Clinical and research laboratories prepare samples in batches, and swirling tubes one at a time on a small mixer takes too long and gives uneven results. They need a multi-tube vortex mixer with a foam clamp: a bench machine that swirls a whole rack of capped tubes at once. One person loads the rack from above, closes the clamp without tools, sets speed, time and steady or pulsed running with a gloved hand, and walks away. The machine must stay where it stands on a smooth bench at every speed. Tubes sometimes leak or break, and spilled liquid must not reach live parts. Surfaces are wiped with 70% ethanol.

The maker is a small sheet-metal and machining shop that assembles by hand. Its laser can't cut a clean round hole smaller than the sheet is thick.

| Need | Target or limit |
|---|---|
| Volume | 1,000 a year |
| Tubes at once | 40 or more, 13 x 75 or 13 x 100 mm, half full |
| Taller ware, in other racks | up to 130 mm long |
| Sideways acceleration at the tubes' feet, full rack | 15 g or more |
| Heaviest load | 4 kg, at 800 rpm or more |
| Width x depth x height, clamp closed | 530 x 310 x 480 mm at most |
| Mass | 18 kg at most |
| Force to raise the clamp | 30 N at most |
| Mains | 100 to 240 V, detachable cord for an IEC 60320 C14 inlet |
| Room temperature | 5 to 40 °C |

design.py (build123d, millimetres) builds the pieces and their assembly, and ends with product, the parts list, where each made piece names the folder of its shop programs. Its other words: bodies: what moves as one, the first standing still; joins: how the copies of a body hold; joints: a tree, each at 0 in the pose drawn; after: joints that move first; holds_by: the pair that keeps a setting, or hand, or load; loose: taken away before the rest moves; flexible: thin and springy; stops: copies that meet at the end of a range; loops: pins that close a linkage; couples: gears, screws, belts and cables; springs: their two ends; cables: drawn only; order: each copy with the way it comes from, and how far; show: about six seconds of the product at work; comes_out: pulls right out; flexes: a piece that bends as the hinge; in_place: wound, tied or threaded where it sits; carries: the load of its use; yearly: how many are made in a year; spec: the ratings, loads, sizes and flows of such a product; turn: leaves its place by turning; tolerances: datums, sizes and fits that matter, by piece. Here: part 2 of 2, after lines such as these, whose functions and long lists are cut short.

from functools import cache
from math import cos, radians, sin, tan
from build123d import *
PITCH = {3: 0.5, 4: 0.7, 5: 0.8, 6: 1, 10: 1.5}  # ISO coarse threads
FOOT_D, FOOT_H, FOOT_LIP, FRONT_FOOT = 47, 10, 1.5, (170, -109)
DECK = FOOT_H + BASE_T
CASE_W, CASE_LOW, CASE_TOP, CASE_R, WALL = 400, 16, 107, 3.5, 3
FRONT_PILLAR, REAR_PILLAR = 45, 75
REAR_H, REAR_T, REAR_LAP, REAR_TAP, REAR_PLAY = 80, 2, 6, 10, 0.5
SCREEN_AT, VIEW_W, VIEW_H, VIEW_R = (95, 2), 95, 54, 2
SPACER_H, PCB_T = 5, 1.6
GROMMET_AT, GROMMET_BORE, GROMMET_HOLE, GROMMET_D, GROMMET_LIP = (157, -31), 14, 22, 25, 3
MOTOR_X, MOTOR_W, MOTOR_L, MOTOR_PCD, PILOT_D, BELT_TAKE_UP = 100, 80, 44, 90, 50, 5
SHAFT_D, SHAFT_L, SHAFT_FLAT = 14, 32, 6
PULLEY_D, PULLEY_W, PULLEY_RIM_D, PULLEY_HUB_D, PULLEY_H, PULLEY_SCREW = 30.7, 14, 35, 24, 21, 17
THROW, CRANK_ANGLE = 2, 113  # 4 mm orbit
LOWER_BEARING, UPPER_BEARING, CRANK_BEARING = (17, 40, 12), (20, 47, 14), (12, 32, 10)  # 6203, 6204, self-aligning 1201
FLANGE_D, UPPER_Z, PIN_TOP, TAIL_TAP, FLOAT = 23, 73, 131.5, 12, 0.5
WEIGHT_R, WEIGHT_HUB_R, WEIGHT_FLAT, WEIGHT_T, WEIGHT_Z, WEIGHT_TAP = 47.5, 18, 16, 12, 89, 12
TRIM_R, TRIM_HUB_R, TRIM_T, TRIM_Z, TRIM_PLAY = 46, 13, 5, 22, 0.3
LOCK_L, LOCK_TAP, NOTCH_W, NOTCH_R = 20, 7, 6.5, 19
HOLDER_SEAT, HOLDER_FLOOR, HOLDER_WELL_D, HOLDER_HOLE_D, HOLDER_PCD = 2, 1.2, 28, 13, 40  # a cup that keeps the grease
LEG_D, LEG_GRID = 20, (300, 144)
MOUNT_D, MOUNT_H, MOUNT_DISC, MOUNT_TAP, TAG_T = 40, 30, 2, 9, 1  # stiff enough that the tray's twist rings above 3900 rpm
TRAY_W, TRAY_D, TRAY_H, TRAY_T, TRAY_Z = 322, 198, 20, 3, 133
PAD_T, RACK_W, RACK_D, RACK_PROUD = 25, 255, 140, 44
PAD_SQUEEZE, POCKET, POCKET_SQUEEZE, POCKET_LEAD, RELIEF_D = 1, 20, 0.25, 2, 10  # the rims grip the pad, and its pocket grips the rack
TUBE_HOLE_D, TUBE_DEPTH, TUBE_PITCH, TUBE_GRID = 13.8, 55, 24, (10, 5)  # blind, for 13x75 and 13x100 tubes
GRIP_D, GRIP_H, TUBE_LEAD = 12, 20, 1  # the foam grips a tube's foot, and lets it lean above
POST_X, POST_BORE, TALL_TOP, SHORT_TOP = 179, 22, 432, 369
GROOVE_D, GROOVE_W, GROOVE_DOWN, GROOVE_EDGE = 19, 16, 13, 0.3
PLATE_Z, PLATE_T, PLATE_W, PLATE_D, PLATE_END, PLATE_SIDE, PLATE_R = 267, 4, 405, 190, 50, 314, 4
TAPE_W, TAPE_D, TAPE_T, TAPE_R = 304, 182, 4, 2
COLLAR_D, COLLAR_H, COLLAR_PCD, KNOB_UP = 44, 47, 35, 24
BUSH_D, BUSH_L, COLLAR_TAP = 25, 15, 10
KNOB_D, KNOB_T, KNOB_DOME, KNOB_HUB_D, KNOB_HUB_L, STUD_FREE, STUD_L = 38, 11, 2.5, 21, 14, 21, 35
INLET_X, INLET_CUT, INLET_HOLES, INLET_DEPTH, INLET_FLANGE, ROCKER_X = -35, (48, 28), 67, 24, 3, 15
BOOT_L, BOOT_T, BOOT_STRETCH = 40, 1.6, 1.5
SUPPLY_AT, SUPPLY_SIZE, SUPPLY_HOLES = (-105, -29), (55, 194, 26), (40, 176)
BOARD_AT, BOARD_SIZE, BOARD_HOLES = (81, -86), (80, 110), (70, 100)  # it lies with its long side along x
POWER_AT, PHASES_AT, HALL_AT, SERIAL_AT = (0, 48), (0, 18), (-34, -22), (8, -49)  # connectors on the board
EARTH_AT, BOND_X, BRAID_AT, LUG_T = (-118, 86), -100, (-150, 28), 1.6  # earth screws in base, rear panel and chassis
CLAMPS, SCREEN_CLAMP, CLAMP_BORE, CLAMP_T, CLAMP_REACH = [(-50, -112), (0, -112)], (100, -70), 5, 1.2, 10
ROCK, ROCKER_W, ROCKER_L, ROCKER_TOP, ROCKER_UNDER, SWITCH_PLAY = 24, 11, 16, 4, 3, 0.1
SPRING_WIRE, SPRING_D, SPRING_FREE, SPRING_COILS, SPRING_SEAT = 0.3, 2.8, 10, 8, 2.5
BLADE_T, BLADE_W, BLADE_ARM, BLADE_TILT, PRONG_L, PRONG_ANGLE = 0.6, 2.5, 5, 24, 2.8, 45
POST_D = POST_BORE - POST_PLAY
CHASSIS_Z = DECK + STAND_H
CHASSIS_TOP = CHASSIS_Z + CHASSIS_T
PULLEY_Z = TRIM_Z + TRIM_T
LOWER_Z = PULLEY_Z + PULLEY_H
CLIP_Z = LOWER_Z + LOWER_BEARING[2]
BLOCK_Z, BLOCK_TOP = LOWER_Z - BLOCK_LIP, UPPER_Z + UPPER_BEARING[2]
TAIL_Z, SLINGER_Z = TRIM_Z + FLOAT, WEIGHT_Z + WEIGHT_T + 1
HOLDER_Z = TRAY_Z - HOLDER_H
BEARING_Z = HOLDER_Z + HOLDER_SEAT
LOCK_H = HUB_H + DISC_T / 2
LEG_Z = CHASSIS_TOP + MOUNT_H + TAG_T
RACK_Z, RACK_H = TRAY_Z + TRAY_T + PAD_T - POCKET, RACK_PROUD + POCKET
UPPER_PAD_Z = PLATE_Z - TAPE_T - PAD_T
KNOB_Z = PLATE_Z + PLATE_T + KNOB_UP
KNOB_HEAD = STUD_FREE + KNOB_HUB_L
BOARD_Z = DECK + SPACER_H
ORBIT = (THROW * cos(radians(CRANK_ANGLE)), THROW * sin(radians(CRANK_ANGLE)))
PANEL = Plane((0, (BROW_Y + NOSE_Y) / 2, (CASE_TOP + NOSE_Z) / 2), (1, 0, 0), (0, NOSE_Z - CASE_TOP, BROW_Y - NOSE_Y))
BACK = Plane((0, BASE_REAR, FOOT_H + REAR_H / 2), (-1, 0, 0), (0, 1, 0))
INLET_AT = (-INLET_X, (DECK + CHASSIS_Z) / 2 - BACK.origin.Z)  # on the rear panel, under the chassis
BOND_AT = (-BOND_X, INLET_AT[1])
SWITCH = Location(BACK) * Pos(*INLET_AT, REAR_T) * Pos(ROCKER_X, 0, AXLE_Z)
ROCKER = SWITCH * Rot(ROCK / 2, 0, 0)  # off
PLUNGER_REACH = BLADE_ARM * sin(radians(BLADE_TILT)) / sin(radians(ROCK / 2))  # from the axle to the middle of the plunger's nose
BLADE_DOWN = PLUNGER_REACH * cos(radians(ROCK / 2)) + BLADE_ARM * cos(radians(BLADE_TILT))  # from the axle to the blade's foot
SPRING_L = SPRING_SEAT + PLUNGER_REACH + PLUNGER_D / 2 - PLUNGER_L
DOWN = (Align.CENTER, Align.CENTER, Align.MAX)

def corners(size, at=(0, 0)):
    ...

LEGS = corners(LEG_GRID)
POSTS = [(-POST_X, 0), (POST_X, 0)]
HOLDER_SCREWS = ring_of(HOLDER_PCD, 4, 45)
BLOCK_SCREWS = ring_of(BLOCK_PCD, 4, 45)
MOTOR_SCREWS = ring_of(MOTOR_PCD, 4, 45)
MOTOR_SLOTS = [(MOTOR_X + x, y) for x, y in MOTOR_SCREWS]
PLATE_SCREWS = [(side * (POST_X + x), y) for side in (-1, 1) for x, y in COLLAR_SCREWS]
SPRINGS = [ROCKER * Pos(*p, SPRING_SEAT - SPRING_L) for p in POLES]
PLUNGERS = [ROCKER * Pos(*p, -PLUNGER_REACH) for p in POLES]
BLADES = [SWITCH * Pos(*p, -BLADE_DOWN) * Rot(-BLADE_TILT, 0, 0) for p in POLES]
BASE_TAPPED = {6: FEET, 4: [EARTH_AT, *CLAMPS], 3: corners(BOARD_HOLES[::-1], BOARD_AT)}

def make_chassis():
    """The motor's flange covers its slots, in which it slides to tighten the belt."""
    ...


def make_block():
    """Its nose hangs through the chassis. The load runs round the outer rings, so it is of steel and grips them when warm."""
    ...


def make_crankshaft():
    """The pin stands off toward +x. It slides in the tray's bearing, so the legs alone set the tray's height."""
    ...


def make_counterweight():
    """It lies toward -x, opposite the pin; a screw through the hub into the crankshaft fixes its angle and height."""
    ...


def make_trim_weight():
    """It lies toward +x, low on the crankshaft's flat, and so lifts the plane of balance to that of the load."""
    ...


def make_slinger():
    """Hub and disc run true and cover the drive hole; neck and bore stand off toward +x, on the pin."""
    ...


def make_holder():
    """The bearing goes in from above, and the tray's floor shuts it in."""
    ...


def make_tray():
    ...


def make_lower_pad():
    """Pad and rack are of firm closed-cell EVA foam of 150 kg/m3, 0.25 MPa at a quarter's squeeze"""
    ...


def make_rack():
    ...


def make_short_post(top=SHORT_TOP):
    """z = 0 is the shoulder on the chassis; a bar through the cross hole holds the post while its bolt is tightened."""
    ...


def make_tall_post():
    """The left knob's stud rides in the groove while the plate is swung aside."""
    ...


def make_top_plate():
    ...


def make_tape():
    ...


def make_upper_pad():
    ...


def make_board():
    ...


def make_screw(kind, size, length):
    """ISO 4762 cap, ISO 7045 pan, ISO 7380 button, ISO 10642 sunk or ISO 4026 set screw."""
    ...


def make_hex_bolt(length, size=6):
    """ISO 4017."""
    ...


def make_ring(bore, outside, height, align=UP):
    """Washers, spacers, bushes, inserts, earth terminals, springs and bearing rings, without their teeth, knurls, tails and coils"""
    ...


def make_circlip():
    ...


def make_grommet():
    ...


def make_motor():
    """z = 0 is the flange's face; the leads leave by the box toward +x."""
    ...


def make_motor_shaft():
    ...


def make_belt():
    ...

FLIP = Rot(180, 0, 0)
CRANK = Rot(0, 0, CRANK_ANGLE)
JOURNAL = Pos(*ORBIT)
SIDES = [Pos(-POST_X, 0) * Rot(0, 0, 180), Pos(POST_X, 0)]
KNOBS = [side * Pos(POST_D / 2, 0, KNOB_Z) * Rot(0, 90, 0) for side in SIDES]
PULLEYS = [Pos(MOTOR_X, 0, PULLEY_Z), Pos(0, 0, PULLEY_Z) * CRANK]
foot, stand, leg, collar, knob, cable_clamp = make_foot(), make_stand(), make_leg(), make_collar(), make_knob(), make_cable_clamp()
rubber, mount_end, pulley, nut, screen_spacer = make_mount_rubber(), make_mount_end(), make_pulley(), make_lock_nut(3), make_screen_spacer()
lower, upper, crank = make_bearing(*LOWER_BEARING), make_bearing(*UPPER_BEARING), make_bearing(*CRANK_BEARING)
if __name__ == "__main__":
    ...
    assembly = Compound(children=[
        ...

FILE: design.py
        Pos(*BOARD_AT, BOARD_Z) * Rot(0, 0, 90) * make_board(),  # Control board-1
        *[Pos(*p, DECK) * make_ring(3.2, 6, SPACER_H) for p in BASE_TAPPED[3]],  # Board spacer
        *[Pos(*p, BOARD_Z + PCB_T) * make_screw("cap", 3, 12) for p in BASE_TAPPED[3]],  # Board screw
        *[Pos(*p, DECK) * stand for p in LEGS + POSTS],  # Stand
        Pos(0, 0, CHASSIS_Z) * make_chassis(),  # Chassis-1
        Pos(*GROMMET_AT, CHASSIS_Z) * make_grommet(),  # Grommet-1
        Pos(MOTOR_X, 0, CHASSIS_TOP) * FLIP * make_motor(),  # Motor-1
        Pos(MOTOR_X, 0, CHASSIS_TOP) * FLIP * make_motor_shaft(),  # Motor shaft-1
        *[Pos(*p, CHASSIS_Z - 1) * make_ring(5.3, 10, 1) for p in MOTOR_SLOTS],  # Motor washer
        *[Pos(*p, CHASSIS_Z - 1) * FLIP * make_screw("cap", 5, 16) for p in MOTOR_SLOTS],  # Motor screw
        *[place * pulley for place in PULLEYS],  # Pulley
        *[place * Pos(-SHAFT_FLAT - 6, 0, PULLEY_SCREW) * Rot(0, -90, 0) * make_screw("set", 4, 6) for place in PULLEYS],  # Set screw
        Pos(MOTOR_X / 2, 0, PULLEY_Z + PULLEY_W / 2) * make_belt(),  # Belt-1
        Pos(0, 0, BLOCK_Z) * make_block(),  # Bearing block-1
        *[Pos(*p, CHASSIS_Z) * FLIP * make_screw("cap", 6, 16) for p in BLOCK_SCREWS],  # Block screw
        Pos(0, 0, LOWER_Z) * lower[0],  # Lower inner ring-1
        Pos(0, 0, LOWER_Z) * lower[1],  # Lower outer ring-1
        Pos(0, 0, CLIP_Z) * make_circlip(),  # Circlip-1
        Pos(0, 0, UPPER_Z) * upper[0],  # Upper inner ring-1
        Pos(0, 0, UPPER_Z) * upper[1],  # Upper outer ring-1
        Pos(0, 0, TAIL_Z) * CRANK * make_crankshaft(),  # Crankshaft-1
        Pos(0, 0, TRIM_Z) * CRANK * make_trim_weight(),  # Trim weight-1
        Pos(0, 0, TRIM_Z) * make_ring(6.4, 18, 1.6, DOWN),  # Tail washer-1
        Pos(0, 0, TRIM_Z - 1.6) * FLIP * make_screw("button", 6, 12),  # Tail screw-1
        Pos(0, 0, WEIGHT_Z) * CRANK * make_counterweight(),  # Counterweight-1
        CRANK * Pos(WEIGHT_FLAT, 0, WEIGHT_Z + WEIGHT_T / 2) * Rot(0, 90, 0) * make_screw("cap", 5, 16),  # Weight screw-1
        Pos(0, 0, SLINGER_Z) * CRANK * make_slinger(),  # Slinger-1
        CRANK * Pos(-NOTCH_R, 0, SLINGER_Z + LOCK_H) * Rot(0, -90, 0) * make_screw("cap", 3, LOCK_L),  # Slinger screw-1
        JOURNAL * Pos(0, 0, BEARING_Z) * crank[0],  # Bearing inner ring-1
        JOURNAL * Pos(0, 0, BEARING_Z) * crank[1],  # Bearing outer ring-1
        JOURNAL * Pos(0, 0, HOLDER_Z) * make_holder(),  # Bearing holder-1
        *[Pos(*p, CHASSIS_TOP) * mount_end for p in LEGS],  # Mount end
        *[Pos(*p, CHASSIS_TOP) * CRANK * rubber for p in LEGS],  # Mount rubber
        *[JOURNAL * Pos(*p, CHASSIS_TOP + MOUNT_H) * FLIP * mount_end for p in LEGS],  # Mount end
        *[Pos(*p, FOOT_H) * FLIP * make_screw("cap", 6, 55) for p in LEGS],  # Mount screw
        *[JOURNAL * Pos(*p, CHASSIS_TOP + MOUNT_H) * make_ring(6.4, LEG_D, TAG_T) for p in LEGS],  # Leg tag
        *[JOURNAL * Pos(*p, LEG_Z) * leg for p in LEGS],  # Leg
        JOURNAL * Pos(0, 0, TRAY_Z) * make_tray(),  # Tray-1
        *[JOURNAL * Pos(*p, TRAY_Z + TRAY_T) * make_screw("button", 6, 55) for p in LEGS],  # Leg screw
        *[JOURNAL * Pos(*p, TRAY_Z + TRAY_T) * make_screw("button", 4, 12) for p in HOLDER_SCREWS],  # Holder screw
        JOURNAL * Pos(0, 0, TRAY_Z + TRAY_T) * make_lower_pad(),  # Lower pad-1
        JOURNAL * Pos(0, 0, RACK_Z) * make_rack(),  # Rack-1
        Pos(-POST_X, 0, CHASSIS_TOP) * make_tall_post(),  # Tall post-1
        Pos(POST_X, 0, CHASSIS_TOP) * make_short_post(),  # Short post-1
        *[Pos(*p, FOOT_H) * FLIP * make_hex_bolt(60, 10) for p in POSTS],  # Post screw
        Pos(0, 0, PLATE_Z) * make_top_plate(),  # Top plate-1
        Pos(0, 0, PLATE_Z - TAPE_T) * make_tape(),  # Pad tape-1
        Pos(0, 0, UPPER_PAD_Z) * make_upper_pad(),  # Upper pad-1
        *[side * Pos(0, 0, PLATE_Z + PLATE_T) * collar for side in SIDES],  # Collar
        *[Pos(*p, PLATE_Z + PLATE_T + z) * make_ring(POST_BORE, BUSH_D, BUSH_L) for p in POSTS for z in (0, COLLAR_H - BUSH_L)],  # Bush
        *[Pos(*p, PLATE_Z) * FLIP * make_screw("pan", 3, 12) for p in PLATE_SCREWS],  # Collar screw
        *[place * knob for place in KNOBS],  # Knob
        *[place * Pos(0, 0, STUD_L) * make_hex_bolt(STUD_L) for place in KNOBS],  # Knob stud
    ])


# ---------------------------------------------------------------- product
X, Y, Z, BELOW = [1, 0, 0], [0, 1, 0], [0, 0, 1], [0, 0, -1]
SLACK, PARKED, RACK_LIFT = 720, -360, 30
KNOB_X = POST_X + POST_D / 2 + KNOB_HEAD + KNOB_T / 2
COLLAR_GRIP, PLATE_GRIP = [POST_X, 0, KNOB_Z], [0, 3 - PLATE_D / 2, PLATE_Z + PLATE_T / 2]
STUD_ON_POST = [["Knob stud-2", "Short post-1"]]
BUSHES_ON_POSTS = [["Bush-1", "Tall post-1"], ["Bush-2", "Tall post-1"], ["Bush-3", "Short post-1"], ["Bush-4", "Short post-1"]]
SWING_DRAG = [*BUSHES_ON_POSTS[:2], "friction of the collar, cocked by the plate's overhang"]
PARK = TALL_TOP - GROOVE_DOWN - GROOVE_W + 3 - KNOB_Z  # the left stud lies on the groove's lower shoulder
ON_TUBES = RACK_Z + RACK_H - TUBE_DEPTH + 100 - UPPER_PAD_Z  # the upper pad meets 13x100 tubes
IN_GROOVE = -360 * (POST_D - GROOVE_D) / 2 / PITCH[6]
DROP, OFF = RACK_Z + RACK_H - UPPER_PAD_Z, TALL_TOP - PLATE_Z
MOTOR = "flat brushless DC motor 24 V 100 W 3000 rpm with Hall sensors, 80 flange, shaft 14 with a flat"
MOUNT = "rubber vibration mount 40 x 30 with two M6 inside threads, NR 60 Shore A, 45 N/mm in shear"
INLET = ("IEC 60320 C14 mains inlet 250 V 10 A with fuse 5 x 20 T2.5A and two-pole rocker switch, operating force 4 N"
         f" (its springs: wire {SPRING_WIRE}, {SPRING_COILS} active coils, free length {SPRING_FREE}, 0.66 N/mm)")
ROCKER_GRIP = (ROCKER * Pos(0, 0, ROCKER_TOP) * Rot(ROCK / 2, 0, 0) * Pos(0, ROCKER_L / 2 - 1)).position
PLUNGER_STROKE = PLUNGER_REACH + BLADE_ARM - BLADE_DOWN
EARTH, BOND = Vector(*EARTH_AT, DECK + LUG_T), BACK.from_local_coords((*BOND_AT, -LUG_T))
BRAID = Vector(*BRAID_AT, CHASSIS_TOP + LUG_T)
TAG = Vector(*LEGS[2], LEG_Z - TAG_T / 2) + Vector(*ORBIT) - Vector(0, LEG_D / 2, 0)
SCREEN_PLUG = PANEL.from_local_coords((SCREEN_AT[0] - 10, SCREEN_AT[1], -WALL - SPACER_H - PCB_T - 3))
CRANK_WAY = Vector(*ORBIT) / THROW


def copies(name, count, first=1):
    return [f"{name}-{k}" for k in range(first, first + count)]


def made(folder, material, finish):
    return {"folder": folder, "material": material, "finish": finish}


def thread(male, size, start, end):
    return {"male": male, "d": size, "pitch": PITCH[size], "from": start, "to": end}


def pillar(length):
    return {"bought": f"hexagon spacer M4 x {length} male-female", "material": "brass", "finish": "nickel",
            "threads": [thread(False, 4, [0, 0, 0], [0, 0, 10]), thread(True, 4, [0, 0, length], [0, 0, length + 6])]}


def put(names, way, travel):
    return {"put": [names] if isinstance(names, str) else names, "from": list(way), "travel": travel}


def knob_joint(name, side, start, **more):
    return {"name": name, "type": "screw", "on": "clamp", "moves": name, "at": [side * (POST_X + COLLAR_D / 2), 0, KNOB_Z], "axis": [side, 0, 0],
            "pitch": PITCH[6], "range": [start, 12 * 360], "comes_out": True, **more}


def act(name, joint, start, end, grip, at, hold, by, curve):
    return {"act": name, "joint": joint, "from": start, "to": end, "grip": grip, "at": at, "hold": hold, "by": by, "curve": curve, "source": "worked"}


def lead(d, colour, *stations, last="frame"):
    bodies = ["frame"] * (len(stations) - 1) + [last]
    return {"d": d, "finish": f"{colour} plastic", "through": [[body, list(at), list(way)] for body, (at, way) in zip(bodies, stations)]}


def in_clamp(k, dy=0):
    return CLAMPS[k][0], CLAMPS[k][1] + CLAMP_REACH + dy, DECK + CLAMP_T + CLAMP_BORE / 2


def on_board(at, dx=0, dy=0):
    return BOARD_AT[0] - at[1] + dx, BOARD_AT[1] + at[0] + dy, BOARD_Z + PCB_T


def out_of_boot(k):
    """From a tab of the inlet through the side of its boot."""
    tab = BACK.from_local_coords((INLET_AT[0] + 14 * k, INLET_AT[1], REAR_T - INLET_DEPTH - 8))
    return (tab, FRONT), ((INLET_X - INLET_CUT[0] / 2 - BOOT_T, tab.Y - 5, tab.Z - 5 * k), LEFT)


def mains_terminal(k):
    return SUPPLY_AT[0] + 14 * k, SUPPLY_AT[1] + SUPPLY_SIZE[1] / 2, BOARD_Z + SUPPLY_SIZE[2] / 2


def output_terminal(k):
    return SUPPLY_AT[0] + SUPPLY_SIZE[0] / 2, in_clamp(0)[1] + 10 * k - 5, BOARD_Z + SUPPLY_SIZE[2] / 2


def up_through_grommet(dx, dy):
    x, y = GROMMET_AT[0] + dx, GROMMET_AT[1] + dy
    return ((x - 18, y - 14, CHASSIS_Z - 8), X), ((x, y, CHASSIS_Z - GROMMET_LIP), Z), ((x, y, CHASSIS_TOP + GROMMET_LIP), Z)


def motor_lead(y):
    return MOTOR_X + MOTOR_W / 2 + 2, y, CHASSIS_TOP + MOTOR_L / 2


FRONT, LEFT = [0, -1, 0], [-1, 0, 0]

product = {
    "name": "Multi-tube vortex mixer with foam clamp",
    "yearly": 1000,
    "pieces": {
        "Base plate": made("base_plate", "mild steel S235", "black paint"),
        "Foot": made("foot", "rubber NBR", "black rubber"),
        "Housing": made("housing", "ABS V0", "white plastic"),
        "Rear panel": made("rear_panel", "steel DC01", "white paint"),
        "Overlay": made("overlay", "PET", "#1272c2 plastic"),
        "Control board": made("control_board", "FR4", "green plastic"),
        "Chassis": made("chassis", "aluminium 5052-H32", "aluminium"),
        "Stand": made("stand", "free-cutting steel 11SMnPb30", "zinc steel"),
        "Bearing block": made("bearing_block", "free-cutting steel 11SMnPb30", "blackened steel"),
        "Crankshaft": made("crankshaft", "steel C45", "blackened steel"),
        "Counterweight": made("counterweight", "mild steel S235", "zinc steel"),
        "Trim weight": made("trim_weight", "mild steel S235", "zinc steel"),
        "Slinger": made("slinger", "brass C360", "brass"),
        "Bearing holder": made("bearing_holder", "aluminium 6061-T6", "black anodised"),
        "Leg": made("leg", "aluminium 6061-T6", "aluminium"),
        "Tray": made("tray", "aluminium 5052-H32", "black paint"),
        "Lower pad": made("lower_pad", "foam", "#333335 foam"),
        "Upper pad": made("upper_pad", "foam", "#333335 foam"),
        "Rack": made("rack", "foam", "#262628 foam"),
        "Tall post": made("tall_post", "stainless steel 304", "polished stainless steel"),
        "Short post": made("short_post", "stainless steel 304", "polished stainless steel"),
        "Top plate": made("top_plate", "aluminium 5052-H32", "black paint"),
        "Pad tape": made("pad_tape", "foam", "#9a9cb4 foam"),
        "Collar": made("collar", "aluminium 6061-T6", "black anodised"),
        "Knob": made("knob", "bakelite", "black plastic"),
        "Motor": {"bought": MOTOR, "material": "aluminium", "finish": "black paint", "grams": 900,
                  "threads": [thread(False, 5, [*p, 0], [*p, -12]) for p in MOTOR_SCREWS]},
        "Motor shaft": {"bought": MOTOR, "material": "steel", "finish": "steel"},
        "Pulley": {"bought": "timing pulley HTD 5M, 20 teeth, for a 9 mm belt, bore 14, set screw M4", "material": "aluminium", "finish": "aluminium",
                   "threads": [thread(False, 4, [-PULLEY_HUB_D / 2, 0, PULLEY_SCREW], [-SHAFT_D / 2, 0, PULLEY_SCREW])]},
        "Belt": {"bought": "timing belt HTD 300-5M-9", "material": "rubber CR", "finish": "black rubber"},
        "Touch screen": {"bought": "4.3 inch serial TFT touch display module 5 V 1 W", "material": "glass", "finish": "#1c2a50 plastic", "grams": 110},
        "Power supply": {"bought": "slim enclosed switching power supply 100-240 V AC to 24 V DC 200 W, covered terminals", "material": "aluminium", "finish": "aluminium", "grams": 470,
                         "threads": [thread(False, 4, [*p, 0], [*p, 8]) for p in corners(SUPPLY_HOLES)]},
        "Mains inlet": {"bought": INLET, "material": "PA6", "finish": "black plastic", "grams": 30},
        "Switch rocker": {"bought": INLET, "material": "PA6", "finish": "red plastic", "grams": 2},
        "Switch spring": {"bought": INLET, "material": "spring steel", "finish": "steel"},
        "Switch plunger": {"bought": INLET, "material": "PA6", "finish": "white plastic"},
        "Contact blade": {"bought": INLET, "material": "brass", "finish": "silver"},
        "Inlet boot": {"bought": "insulating boot for a C14 inlet module, side entry", "material": "TPE", "finish": "black rubber"},
        "Grommet": {"bought": "rubber grommet 14 x 22 for a 6 mm plate", "material": "rubber NBR", "finish": "black rubber"},
        "Earth terminal": {"bought": "earth ring terminal M4 on a toothed washer", "material": "brass", "finish": "tin"},
        "Leg tag": {"bought": "toothed earth tag 6.4 x 20 x 1", "material": "brass", "finish": "tin"},
        "Cable clamp": {"bought": "nylon P-clip for 5 mm, screw M4", "material": "PA6", "finish": "white plastic"},
        "Mount rubber": {"bought": MOUNT, "material": "rubber NR", "finish": "black rubber"},
        "Mount end": {"bought": MOUNT, "material": "steel", "finish": "zinc steel", "threads": [thread(False, 6, [0, 0, 0], [0, 0, MOUNT_TAP])]},
        **{f"{place} {ring} ring": {"bought": part, "material": "steel", "finish": "steel"} for ring in ("inner", "outer") for place, part in (
            ("Lower", "BEARING 6203 2RZ C3"), ("Upper", "BEARING 6204 2RZ C3"), ("Bearing", "self-aligning ball bearing 1201 C3, 12 x 32 x 10, greased"))},
        "Circlip": {"bought": "DIN 472 internal circlip 40 x 1.75", "material": "spring steel", "finish": "blackened steel", "flexible": True},
        "Tail washer": {"bought": "wide washer 6.4 x 18 x 1.6", "material": "stainless steel 304", "finish": "stainless steel"},
        "Bush": {"bought": "PTFE-lined wrapped bush 22 x 25 x 15", "material": "PTFE", "finish": "dark grey plastic", "grams": 12},
        "Front pillar": pillar(FRONT_PILLAR),
        "Rear pillar": pillar(REAR_PILLAR),
        "Screen spacer": {"bought": "hexagon spacer M3 x 5 female", "material": "brass", "finish": "nickel", "threads": [thread(False, 3, [0, 0, 0], [0, 0, SPACER_H])]},
        "Board spacer": {"bought": "nylon spacer 6 x 3.2 x 5", "material": "PA6", "finish": "white plastic"},
        "Supply spacer": {"bought": "metal spacer 8 x 4.3 x 5", "material": "brass", "finish": "nickel"},
        "Insert": {"bought": "INSERT M4x6"},
        **{name: {"bought": part, "finish": "stainless steel"} for name, part in {
            "Foot stud": "ISO4017 M6x10", "Knob stud": "ISO4017 M6x35", "Screen screw": "ISO10642 M3x16", "Screen nut": "ISO10511 M3", "Motor washer": "ISO7089 M5",
            "Inlet screw": "ISO4762 M3x10", "Inlet nut": "ISO10511 M3", "Earth screw": "ISO4762 M4x10", "Earth nut": "ISO10511 M4"}.items()},
        # everything shakes, so fixed screws without a lock nut or toothed washer have a patch; the feet's studs take threadlocker
        **{name: {"bought": f"{part} with locking patch", "finish": "stainless steel"} for name, part in {
            "Base screw": "ISO7045 M4x12", "Supply screw": "ISO7045 M4x16", "Panel screw": "ISO4762 M3x10", "Clamp screw": "ISO4762 M4x8",
            "Board screw": "ISO4762 M3x12", "Motor screw": "ISO4762 M5x16", "Set screw": "ISO4026 M4x6", "Block screw": "ISO4762 M6x16",
            "Tail screw": "ISO7380 M6x12", "Weight screw": "ISO4762 M5x16", "Slinger screw": "ISO4762 M3x20", "Mount screw": "ISO4762 M6x55",
            "Leg screw": "ISO7380 M6x55", "Holder screw": "ISO7380 M4x12", "Post screw": "ISO4017 M10x60", "Collar screw": "ISO7045 M3x12"}.items()},
    },
    "bodies": {
        "frame": ["Base plate-1"],
        "rotor": ["Motor shaft-1", "Pulley-1", "Set screw-1"],
        "crank": ["Crankshaft-1", "Pulley-2", "Set screw-2", "Trim weight-1", "Tail washer-1", "Tail screw-1", "Counterweight-1", "Weight screw-1",
                  "Slinger-1", "Slinger screw-1", "Lower inner ring-1", "Upper inner ring-1", "Bearing inner ring-1"],
        "tray": ["Tray-1", "Bearing holder-1", "Bearing outer ring-1", "Lower pad-1", *copies("Mount end", 4, 5),
                 *copies("Leg tag", 4), *copies("Leg", 4), *copies("Leg screw", 4), *copies("Holder screw", 4)],
        **{f"mount {k}": [f"Mount rubber-{k}"] for k in range(1, 5)},
        "rack": ["Rack-1"],
        "clamp": ["Top plate-1", "Pad tape-1", "Upper pad-1", *copies("Collar", 2), *copies("Bush", 4), *copies("Collar screw", 8)],
        "left knob": ["Knob-1", "Knob stud-1"],
        "right knob": ["Knob-2", "Knob stud-2"],
        "rocker": ["Switch rocker-1", *copies("Switch spring", 2)],
        **{f"plunger {k}": [f"Switch plunger-{k}"] for k in (1, 2)},
        **{f"blade {k}": [f"Contact blade-{k}"] for k in (1, 2)},
    },
    "joins": [
        *[[f"Foot-{k}", f"Foot stud-{k}", "overmould"] for k in range(1, 5)],
        *[[f"Knob-{k}", f"Knob stud-{k}", "overmould"] for k in (1, 2)],
        *[[insert, "Housing-1", "press"] for insert in copies("Insert", 5)],  # knurled, and melted in
        ["Overlay-1", "Housing-1", "glue"], ["Pad tape-1", "Top plate-1", "glue"], ["Upper pad-1", "Pad tape-1", "glue"],
        *[[f"{place} inner ring-1", "Crankshaft-1", "press"] for place in ("Lower", "Upper")],
        *[[f"{place} outer ring-1", "Bearing block-1", "press"] for place in ("Lower", "Upper")],
        ["Bearing outer ring-1", "Bearing holder-1", "press"],
        *[[f"Bush-{k}", f"Collar-{(k + 1) // 2}", "press"] for k in range(1, 5)],
        ["Circlip-1", "Bearing block-1", "snap"],  # set in its groove with pliers
        ["Grommet-1", "Chassis-1", "snap"], ["Inlet boot-1", "Mains inlet-1", "press"],
        ["Lower pad-1", "Tray-1", "press"],  # the foam is wedged between the rims, and a hand pulls it out
    ],
    "joints": [
        {"name": "motor", "type": "hinge", "on": "frame", "moves": "rotor", "at": [MOTOR_X, 0, CHASSIS_TOP], "axis": Z},
        {"name": "crank", "type": "hinge", "on": "frame", "moves": "crank", "at": [0, 0, UPPER_Z], "axis": Z},
        {"name": "orbit", "type": "hinge", "on": "crank", "moves": "tray", "at": [*ORBIT, BEARING_Z + CRANK_BEARING[2] / 2], "axis": Z},
        *[{"name": f"shear {k}", "type": "hinge", "on": "frame", "moves": f"mount {k}", "at": [*p, CHASSIS_TOP], "axis": Z, "flexes": f"Mount rubber-{k}"} for k, p in enumerate(LEGS, 1)],
        # once out of its pocket the rack is carried off
        {"name": "rack", "type": "slide", "on": "tray", "moves": "rack", "at": [*ORBIT, RACK_Z], "axis": Z, "range": [0, RACK_LIFT], "loose": True},
        # both studs lock the plate; it swings with the left one run into the groove, and lifts off with that one drawn back
        {"name": "plate", "type": "turn-slide", "on": "frame", "moves": "clamp", "at": [-POST_X, 0, KNOB_Z], "axis": Z,
         "range": {"slide": [DROP, OFF], "turn": [-180, 180]}, "comes_out": True,
         "after": {"left knob": SLACK, "right knob": SLACK, "plate.slide": PARK}, "holds_by": ["Knob stud-1", "Tall post-1"]},
        knob_joint("left knob", -1, IN_GROOVE, after={"plate.slide": PARK}),
        knob_joint("right knob", 1, 0),
        {"name": "switch", "type": "hinge", "on": "frame", "moves": "rocker", "at": SWITCH.position, "axis": X, "range": [0, ROCK], "holds_by": ["Switch plunger-1", "Contact blade-1"]},
        *[{"name": f"plunger {k}", "type": "slide", "on": "rocker", "moves": f"plunger {k}", "at": place.position, "axis": ROCKER.z_axis.direction,
           "range": [0, PLUNGER_STROKE]} for k, place in enumerate(PLUNGERS, 1)],
        *[{"name": f"blade {k}", "type": "hinge", "on": "frame", "moves": f"blade {k}", "at": place.position, "axis": LEFT,
           "range": [0, 2 * BLADE_TILT]} for k, place in enumerate(BLADES, 1)],
    ],
    "couples": [{"follows": "crank", "drive": "motor", "between": ["Pulley-2", "Pulley-1"], "belt": "Belt-1"}],
    "loops": [*[{"between": [f"mount {k}", "tray"], "at": [x + ORBIT[0], y + ORBIT[1], CHASSIS_TOP + MOUNT_H], "axis": Z} for k, (x, y) in enumerate(LEGS, 1)],
              # each switch spring keeps its plunger's ball nose seated in the blade's fork
              *[{"between": [f"plunger {k}", f"blade {k}"], "type": "ball", "at": place.position} for k, place in enumerate(PLUNGERS, 1)]],
    "springs": [{"copy": f"Switch spring-{k}", "from": [f"plunger {k}", place.position], "to": ["rocker", (place * Pos(0, 0, SPRING_L)).position]}
                for k, place in enumerate(SPRINGS, 1)],
    "stops": [{"joint": "plate.slide", "at": DROP, "between": ["Upper pad-1", "Rack-1"]},
              {"joint": "left knob", "at": IN_GROOVE, "between": ["Knob stud-1", "Tall post-1"]},
              {"joint": "right knob", "at": 0, "between": ["Knob stud-2", "Short post-1"]},
              *[{"joint": "switch", "at": end, "between": ["Contact blade-1", "Mains inlet-1"]} for end in (0, ROCK)]],
    # the mains cord is a loose accessory, and the grey leads hold five and four cores
    "cables": [
        lead(2.5, "brown", *out_of_boot(-1), (mains_terminal(1), FRONT)),
        lead(2.5, "blue", *out_of_boot(0), (mains_terminal(0), FRONT)),
        lead(2.5, "green", *out_of_boot(1), (BOND + Vector(4.5, 0, 0), LEFT)),
        lead(2.5, "green", (BOND - Vector(0, 0, 4.5), BELOW), (EARTH + Vector(4.5, 0, 0), LEFT)),
        lead(2.5, "green", (EARTH - Vector(0, 4.5, 0), FRONT), (mains_terminal(-1), FRONT)),
        # the chassis is bolted bare to the base; a slack braid earths the legs and the tray across the rubber
        lead(2, "green", (BRAID - Vector(4.5, 0, 0), LEFT), (TAG + Vector(-14, -30, -12), Z), (TAG, Y), last="tray"),
        *[lead(2.5, colour, (output_terminal(k), X), (in_clamp(0, 2.5 * k - 1.25), X), (in_clamp(1, 2.5 * k - 1.25), X),
               ((20, BOARD_AT[1] - 6 + 4 * k, CHASSIS_Z - 10), X), (on_board(POWER_AT, dy=2 - 4 * k), BELOW)) for k, colour in enumerate(("red", "black"))],
        *[lead(2.5, colour, (on_board(PHASES_AT, dx=4 * k), Z), *up_through_grommet(3 * k, 4), (motor_lead(6 + 4 * k), LEFT))
          for k, colour in zip((-1, 0, 1), ("yellow", "white", "blue"))],
        lead(4, "grey", (on_board(HALL_AT), Z), *up_through_grommet(2.5, -1), (motor_lead(-8), LEFT)),
        # the screen's lead has a loop, so that it is plugged in with the housing raised
        lead(4, "grey", (on_board(SERIAL_AT), Z), *up_through_grommet(-2.5, -3), ((138, -46, CHASSIS_TOP + 5), [-1, -1, 0]),
             ((SCREEN_CLAMP[0], SCREEN_CLAMP[1] + CLAMP_REACH, CHASSIS_TOP + CLAMP_T + CLAMP_BORE / 2), LEFT), ((10, -95, CHASSIS_TOP + 8), FRONT), (SCREEN_PLUG, X)),
    ],

    "order": [
        put("Base plate-1", Z, 0),
        put(copies("Supply spacer", 4), Z, 10), put("Power supply-1", Z, 20), put(copies("Supply screw", 4), BELOW, 25),
        put("Earth terminal-1", Z, 10), put("Earth terminal-2", Z, 10), put("Earth screw-1", Z, 20),
        put(copies("Cable clamp", 2), Z, 10), put(copies("Clamp screw", 2), Z, 20),
        put(copies("Board spacer", 4), Z, 10), put("Control board-1", Z, 20), put(copies("Board screw", 4), Z, 20),
        {"group": "back", "steps": [
            put("Rear panel-1", Y, 0),
            put(["Mains inlet-1", "Switch rocker-1", *copies("Switch spring", 2), *copies("Switch plunger", 2), *copies("Contact blade", 2)], Y, 40),
            put(copies("Inlet screw", 2), Y, 20), put(copies("Inlet nut", 2), FRONT, 12),
            put("Inlet boot-1", FRONT, 40), put("Earth screw-2", Y, 15), put("Earth terminal-3", FRONT, 12), put("Earth nut-1", FRONT, 12)]},
        put("@back", Y, 50), put(copies("Panel screw", 4), Y, 20),
        {"group": "spindle", "steps": [
            put("Bearing block-1", Z, 0), put(["Lower outer ring-1", "Lower inner ring-1"], Z, 45), put("Circlip-1", Z, 30),
            put("Crankshaft-1", Z, 70), put(["Upper outer ring-1", "Upper inner ring-1"], Z, 65), put("Counterweight-1", Z, 50), put("Weight screw-1", CRANK_WAY, 20)]},
        {"group": "drive", "steps": [
            put("Chassis-1", Z, 0), put("Grommet-1", Z, 15), put("@spindle", Z, 40), put(copies("Block screw", 4), BELOW, 25),
            put(["Motor-1", "Motor shaft-1"], Z, 40), put(copies("Motor washer", 4), BELOW, 10), put(copies("Motor screw", 4), BELOW, 25),
            put(copies("Pulley", 2), BELOW, 30), put("Set screw-1", LEFT, 10), put("Set screw-2", -CRANK_WAY, 10), {"put": ["Belt-1"], "in_place": "wound"},
            put("Trim weight-1", BELOW, 10), put("Tail washer-1", BELOW, 10), put("Tail screw-1", BELOW, 20),
            put(["Earth terminal-4", "Cable clamp-3"], Z, 10), put(["Earth screw-3", "Clamp screw-3"], Z, 20)]},
        put(copies("Stand", 6), Z, 10), put("@drive", Z, 80),
        *[put([f"Mount end-{k}", f"Mount rubber-{k}", f"Mount end-{k + 4}"], Z, 20) for k in range(1, 5)], put(copies("Mount screw", 4), BELOW, 60),
        put(["Tall post-1", "Short post-1"], Z, 20), put(copies("Post screw", 2), BELOW, 65), put(copies("Leg tag", 4), Z, 10), put(copies("Leg", 4), Z, 10),
        {"group": "case", "steps": [
            put("Housing-1", Z, 0), put(copies("Insert", 5), BELOW, 12), put(copies("Front pillar", 3) + copies("Rear pillar", 2), BELOW, 12),
            put(copies("Screen screw", 4), PANEL.z_dir, 20), put(copies("Screen spacer", 4), -PANEL.z_dir, 16),
            put("Touch screen-1", -PANEL.z_dir, 20), put(copies("Screen nut", 4), -PANEL.z_dir, 12), put("Overlay-1", PANEL.z_dir, 10)]},
        put("@case", Z, 420), put(copies("Base screw", 5), BELOW, 25),
        # feet and knobs leave their moulds with the studs in them
        *[step for k in range(1, 5) for step in (
            {"group": f"foot {k}", "steps": [put(f"Foot stud-{k}", Z, 0), put(f"Foot-{k}", BELOW, 20)]}, put(f"@foot {k}", BELOW, 20))],
        put("Slinger-1", Z, 35), put("Slinger screw-1", -CRANK_WAY, 25),
        {"group": "tray", "steps": [
            put("Bearing holder-1", Z, 0), put(["Bearing outer ring-1", "Bearing inner ring-1"], Z, 15), put("Tray-1", Z, 10), put(copies("Holder screw", 4), Z, 20)]},
        # each leg screw starts in a tilted mount and draws it upright; the toothed tag takes the torque past the rubber
        put("@tray", Z, 320), put(copies("Leg screw", 4), Z, 60), put("Lower pad-1", Z, 310), put("Rack-1", Z, 40),
        {"group": "clamp", "steps": [
            put(copies("Collar", 2), Z, 0), put(["Bush-1", "Bush-3"], BELOW, 20), put(["Bush-2", "Bush-4"], Z, 20),
            put("Top plate-1", BELOW, 10), put(copies("Collar screw", 8), BELOW, 20), put("Pad tape-1", BELOW, 10), put("Upper pad-1", BELOW, 10)]},
        put("@clamp", Z, 200),
        *[step for k, way in ((1, LEFT), (2, X)) for step in (
            {"group": f"knob {k}", "steps": [put(f"Knob stud-{k}", Z, 0), put(f"Knob-{k}", way, 30)]}, put(f"@knob {k}", way, 20))],
    ],
    "show": [
        {"move": {"left knob": SLACK, "right knob": SLACK}, "seconds": 0.5},
        {"move": {"plate.slide": PARK}, "seconds": 0.7},
        {"move": {"left knob": PARKED}, "seconds": 0.4},
        {"move": {"plate.turn": 70}, "seconds": 0.6},
        {"move": {"plate.turn": 0}, "seconds": 0.6},
        {"move": {"left knob": SLACK}, "seconds": 0.4},
        {"move": {"plate.slide": 0}, "seconds": 0.7},
        {"move": {"left knob": 0, "right knob": 0}, "seconds": 0.5},
        {"move": {"switch": ROCK}, "light": True, "seconds": 0.3},
        {"move": {"motor": 2880}, "seconds": 2.2, "steady": True},
    ],
    # the outer rings' seats are drawn in the middle of N7 and P7
    "tolerances": {
        "Bearing block": {"features": [{"at": [0, 0, z + bearing[2] / 2 - BLOCK_Z], "size": "JS7"} for z, bearing in ((LOWER_Z, LOWER_BEARING), (UPPER_Z, UPPER_BEARING))]},
        "Bearing holder": {"features": [{"at": [0, 0, HOLDER_SEAT + CRANK_BEARING[2] / 2], "size": "JS7"}]},
    },
    "carries": [{"on": ["Tray-1"], "newtons": 45 + 27}],  # the rated load, and the plate that is pressed down on it
    "spec": {
        "size": [None, 276, TALL_TOP], "grams": 15000, "volts": 230, "watts": 150, "rpm": 2650,  # watts from the mains when the motor gives its 100
        "mates": [["Rack-1", "13x100 hole"]], "meets": ["ethanol"], "range_c": [5, 40],
        "loads": [{"joint": "motor", "newton_metres": 0.32}, {"joint": "right knob", "newton_metres": 1.5}],
        "acts": [
            act("loosen the knobs", "right knob", 0, SLACK, "Knob-2", [KNOB_X, 0, KNOB_Z], "Top plate-1", STUD_ON_POST, [[0, 800], [25, 20], [SLACK, 15]]),
            act("lift the plate", "plate.slide", 0, PARK, "Top plate-1", PLATE_GRIP, "Base plate-1", BUSHES_ON_POSTS, [[0, 22], [5, 20], [PARK, 20]]),
            act("run the left stud into the groove", "left knob", SLACK, PARKED, "Knob-1", [-KNOB_X, 0, KNOB_Z], "Top plate-1", ["thread friction"], [[SLACK, 15], [PARKED, 15]]),
            act("swing the plate aside", "plate.turn", 0, 90, "Collar-2", COLLAR_GRIP, "Base plate-1", SWING_DRAG, [[0, 2], [5, 1.5], [90, 1.5]]),
            # two hands take the rack by its ends
            act("lift the rack", "rack", 0, RACK_LIFT, "Rack-1", [ORBIT[0] + RACK_W / 2 - 6, ORBIT[1], RACK_Z + RACK_H - 5], "Base plate-1",
                [["Rack-1", "Lower pad-1"]], [[0, 25], [POCKET, 3], [RACK_LIFT, 3]]),
            {"act": "tube from hole", "mate": "13x100", "from": 0, "to": TUBE_DEPTH, "hold": "Rack-1", "by": ["the foam's grip on the tube's foot"],
             "after": {"plate.slide": PARK, "plate.turn": 90}, "curve": [[0, 4], [GRIP_H, 0.15], [TUBE_DEPTH, 0.15]], "source": "worked"},
            act("swing the plate back", "plate.turn", 90, 0, "Collar-2", COLLAR_GRIP, "Base plate-1", SWING_DRAG, [[90, 2], [85, 1.5], [0, 1.5]]),
            act("draw the left stud back", "left knob", PARKED, SLACK, "Knob-1", [-KNOB_X, 0, KNOB_Z], "Top plate-1", ["thread friction"], [[PARKED, 15], [SLACK, 15]]),
            act("lower the plate onto the tubes", "plate.slide", PARK, ON_TUBES - 1, "Top plate-1", PLATE_GRIP, "Base plate-1",
                [*BUSHES_ON_POSTS, "the upper pad on the tubes"], [[PARK, -11], [ON_TUBES, -11], [ON_TUBES - 1, 0]]),
            act("tighten the knobs", "right knob", SLACK, 0, "Knob-2", [KNOB_X, 0, KNOB_Z], "Top plate-1", STUD_ON_POST, [[SLACK, 15], [25, 20], [0, 1000]]),
            act("key press", "switch", 0, ROCK, "Switch rocker-1", ROCKER_GRIP, "Base plate-1",
                [*copies("Switch spring", 2), *[[f"Switch plunger-{k}", f"Contact blade-{k}"] for k in (1, 2)]],
                [[0, 4], [ROCK / 4, 2.1], [ROCK / 2, 0.5], [3 * ROCK / 4, -1.1], [ROCK, -3]]),
        ],
    },
}
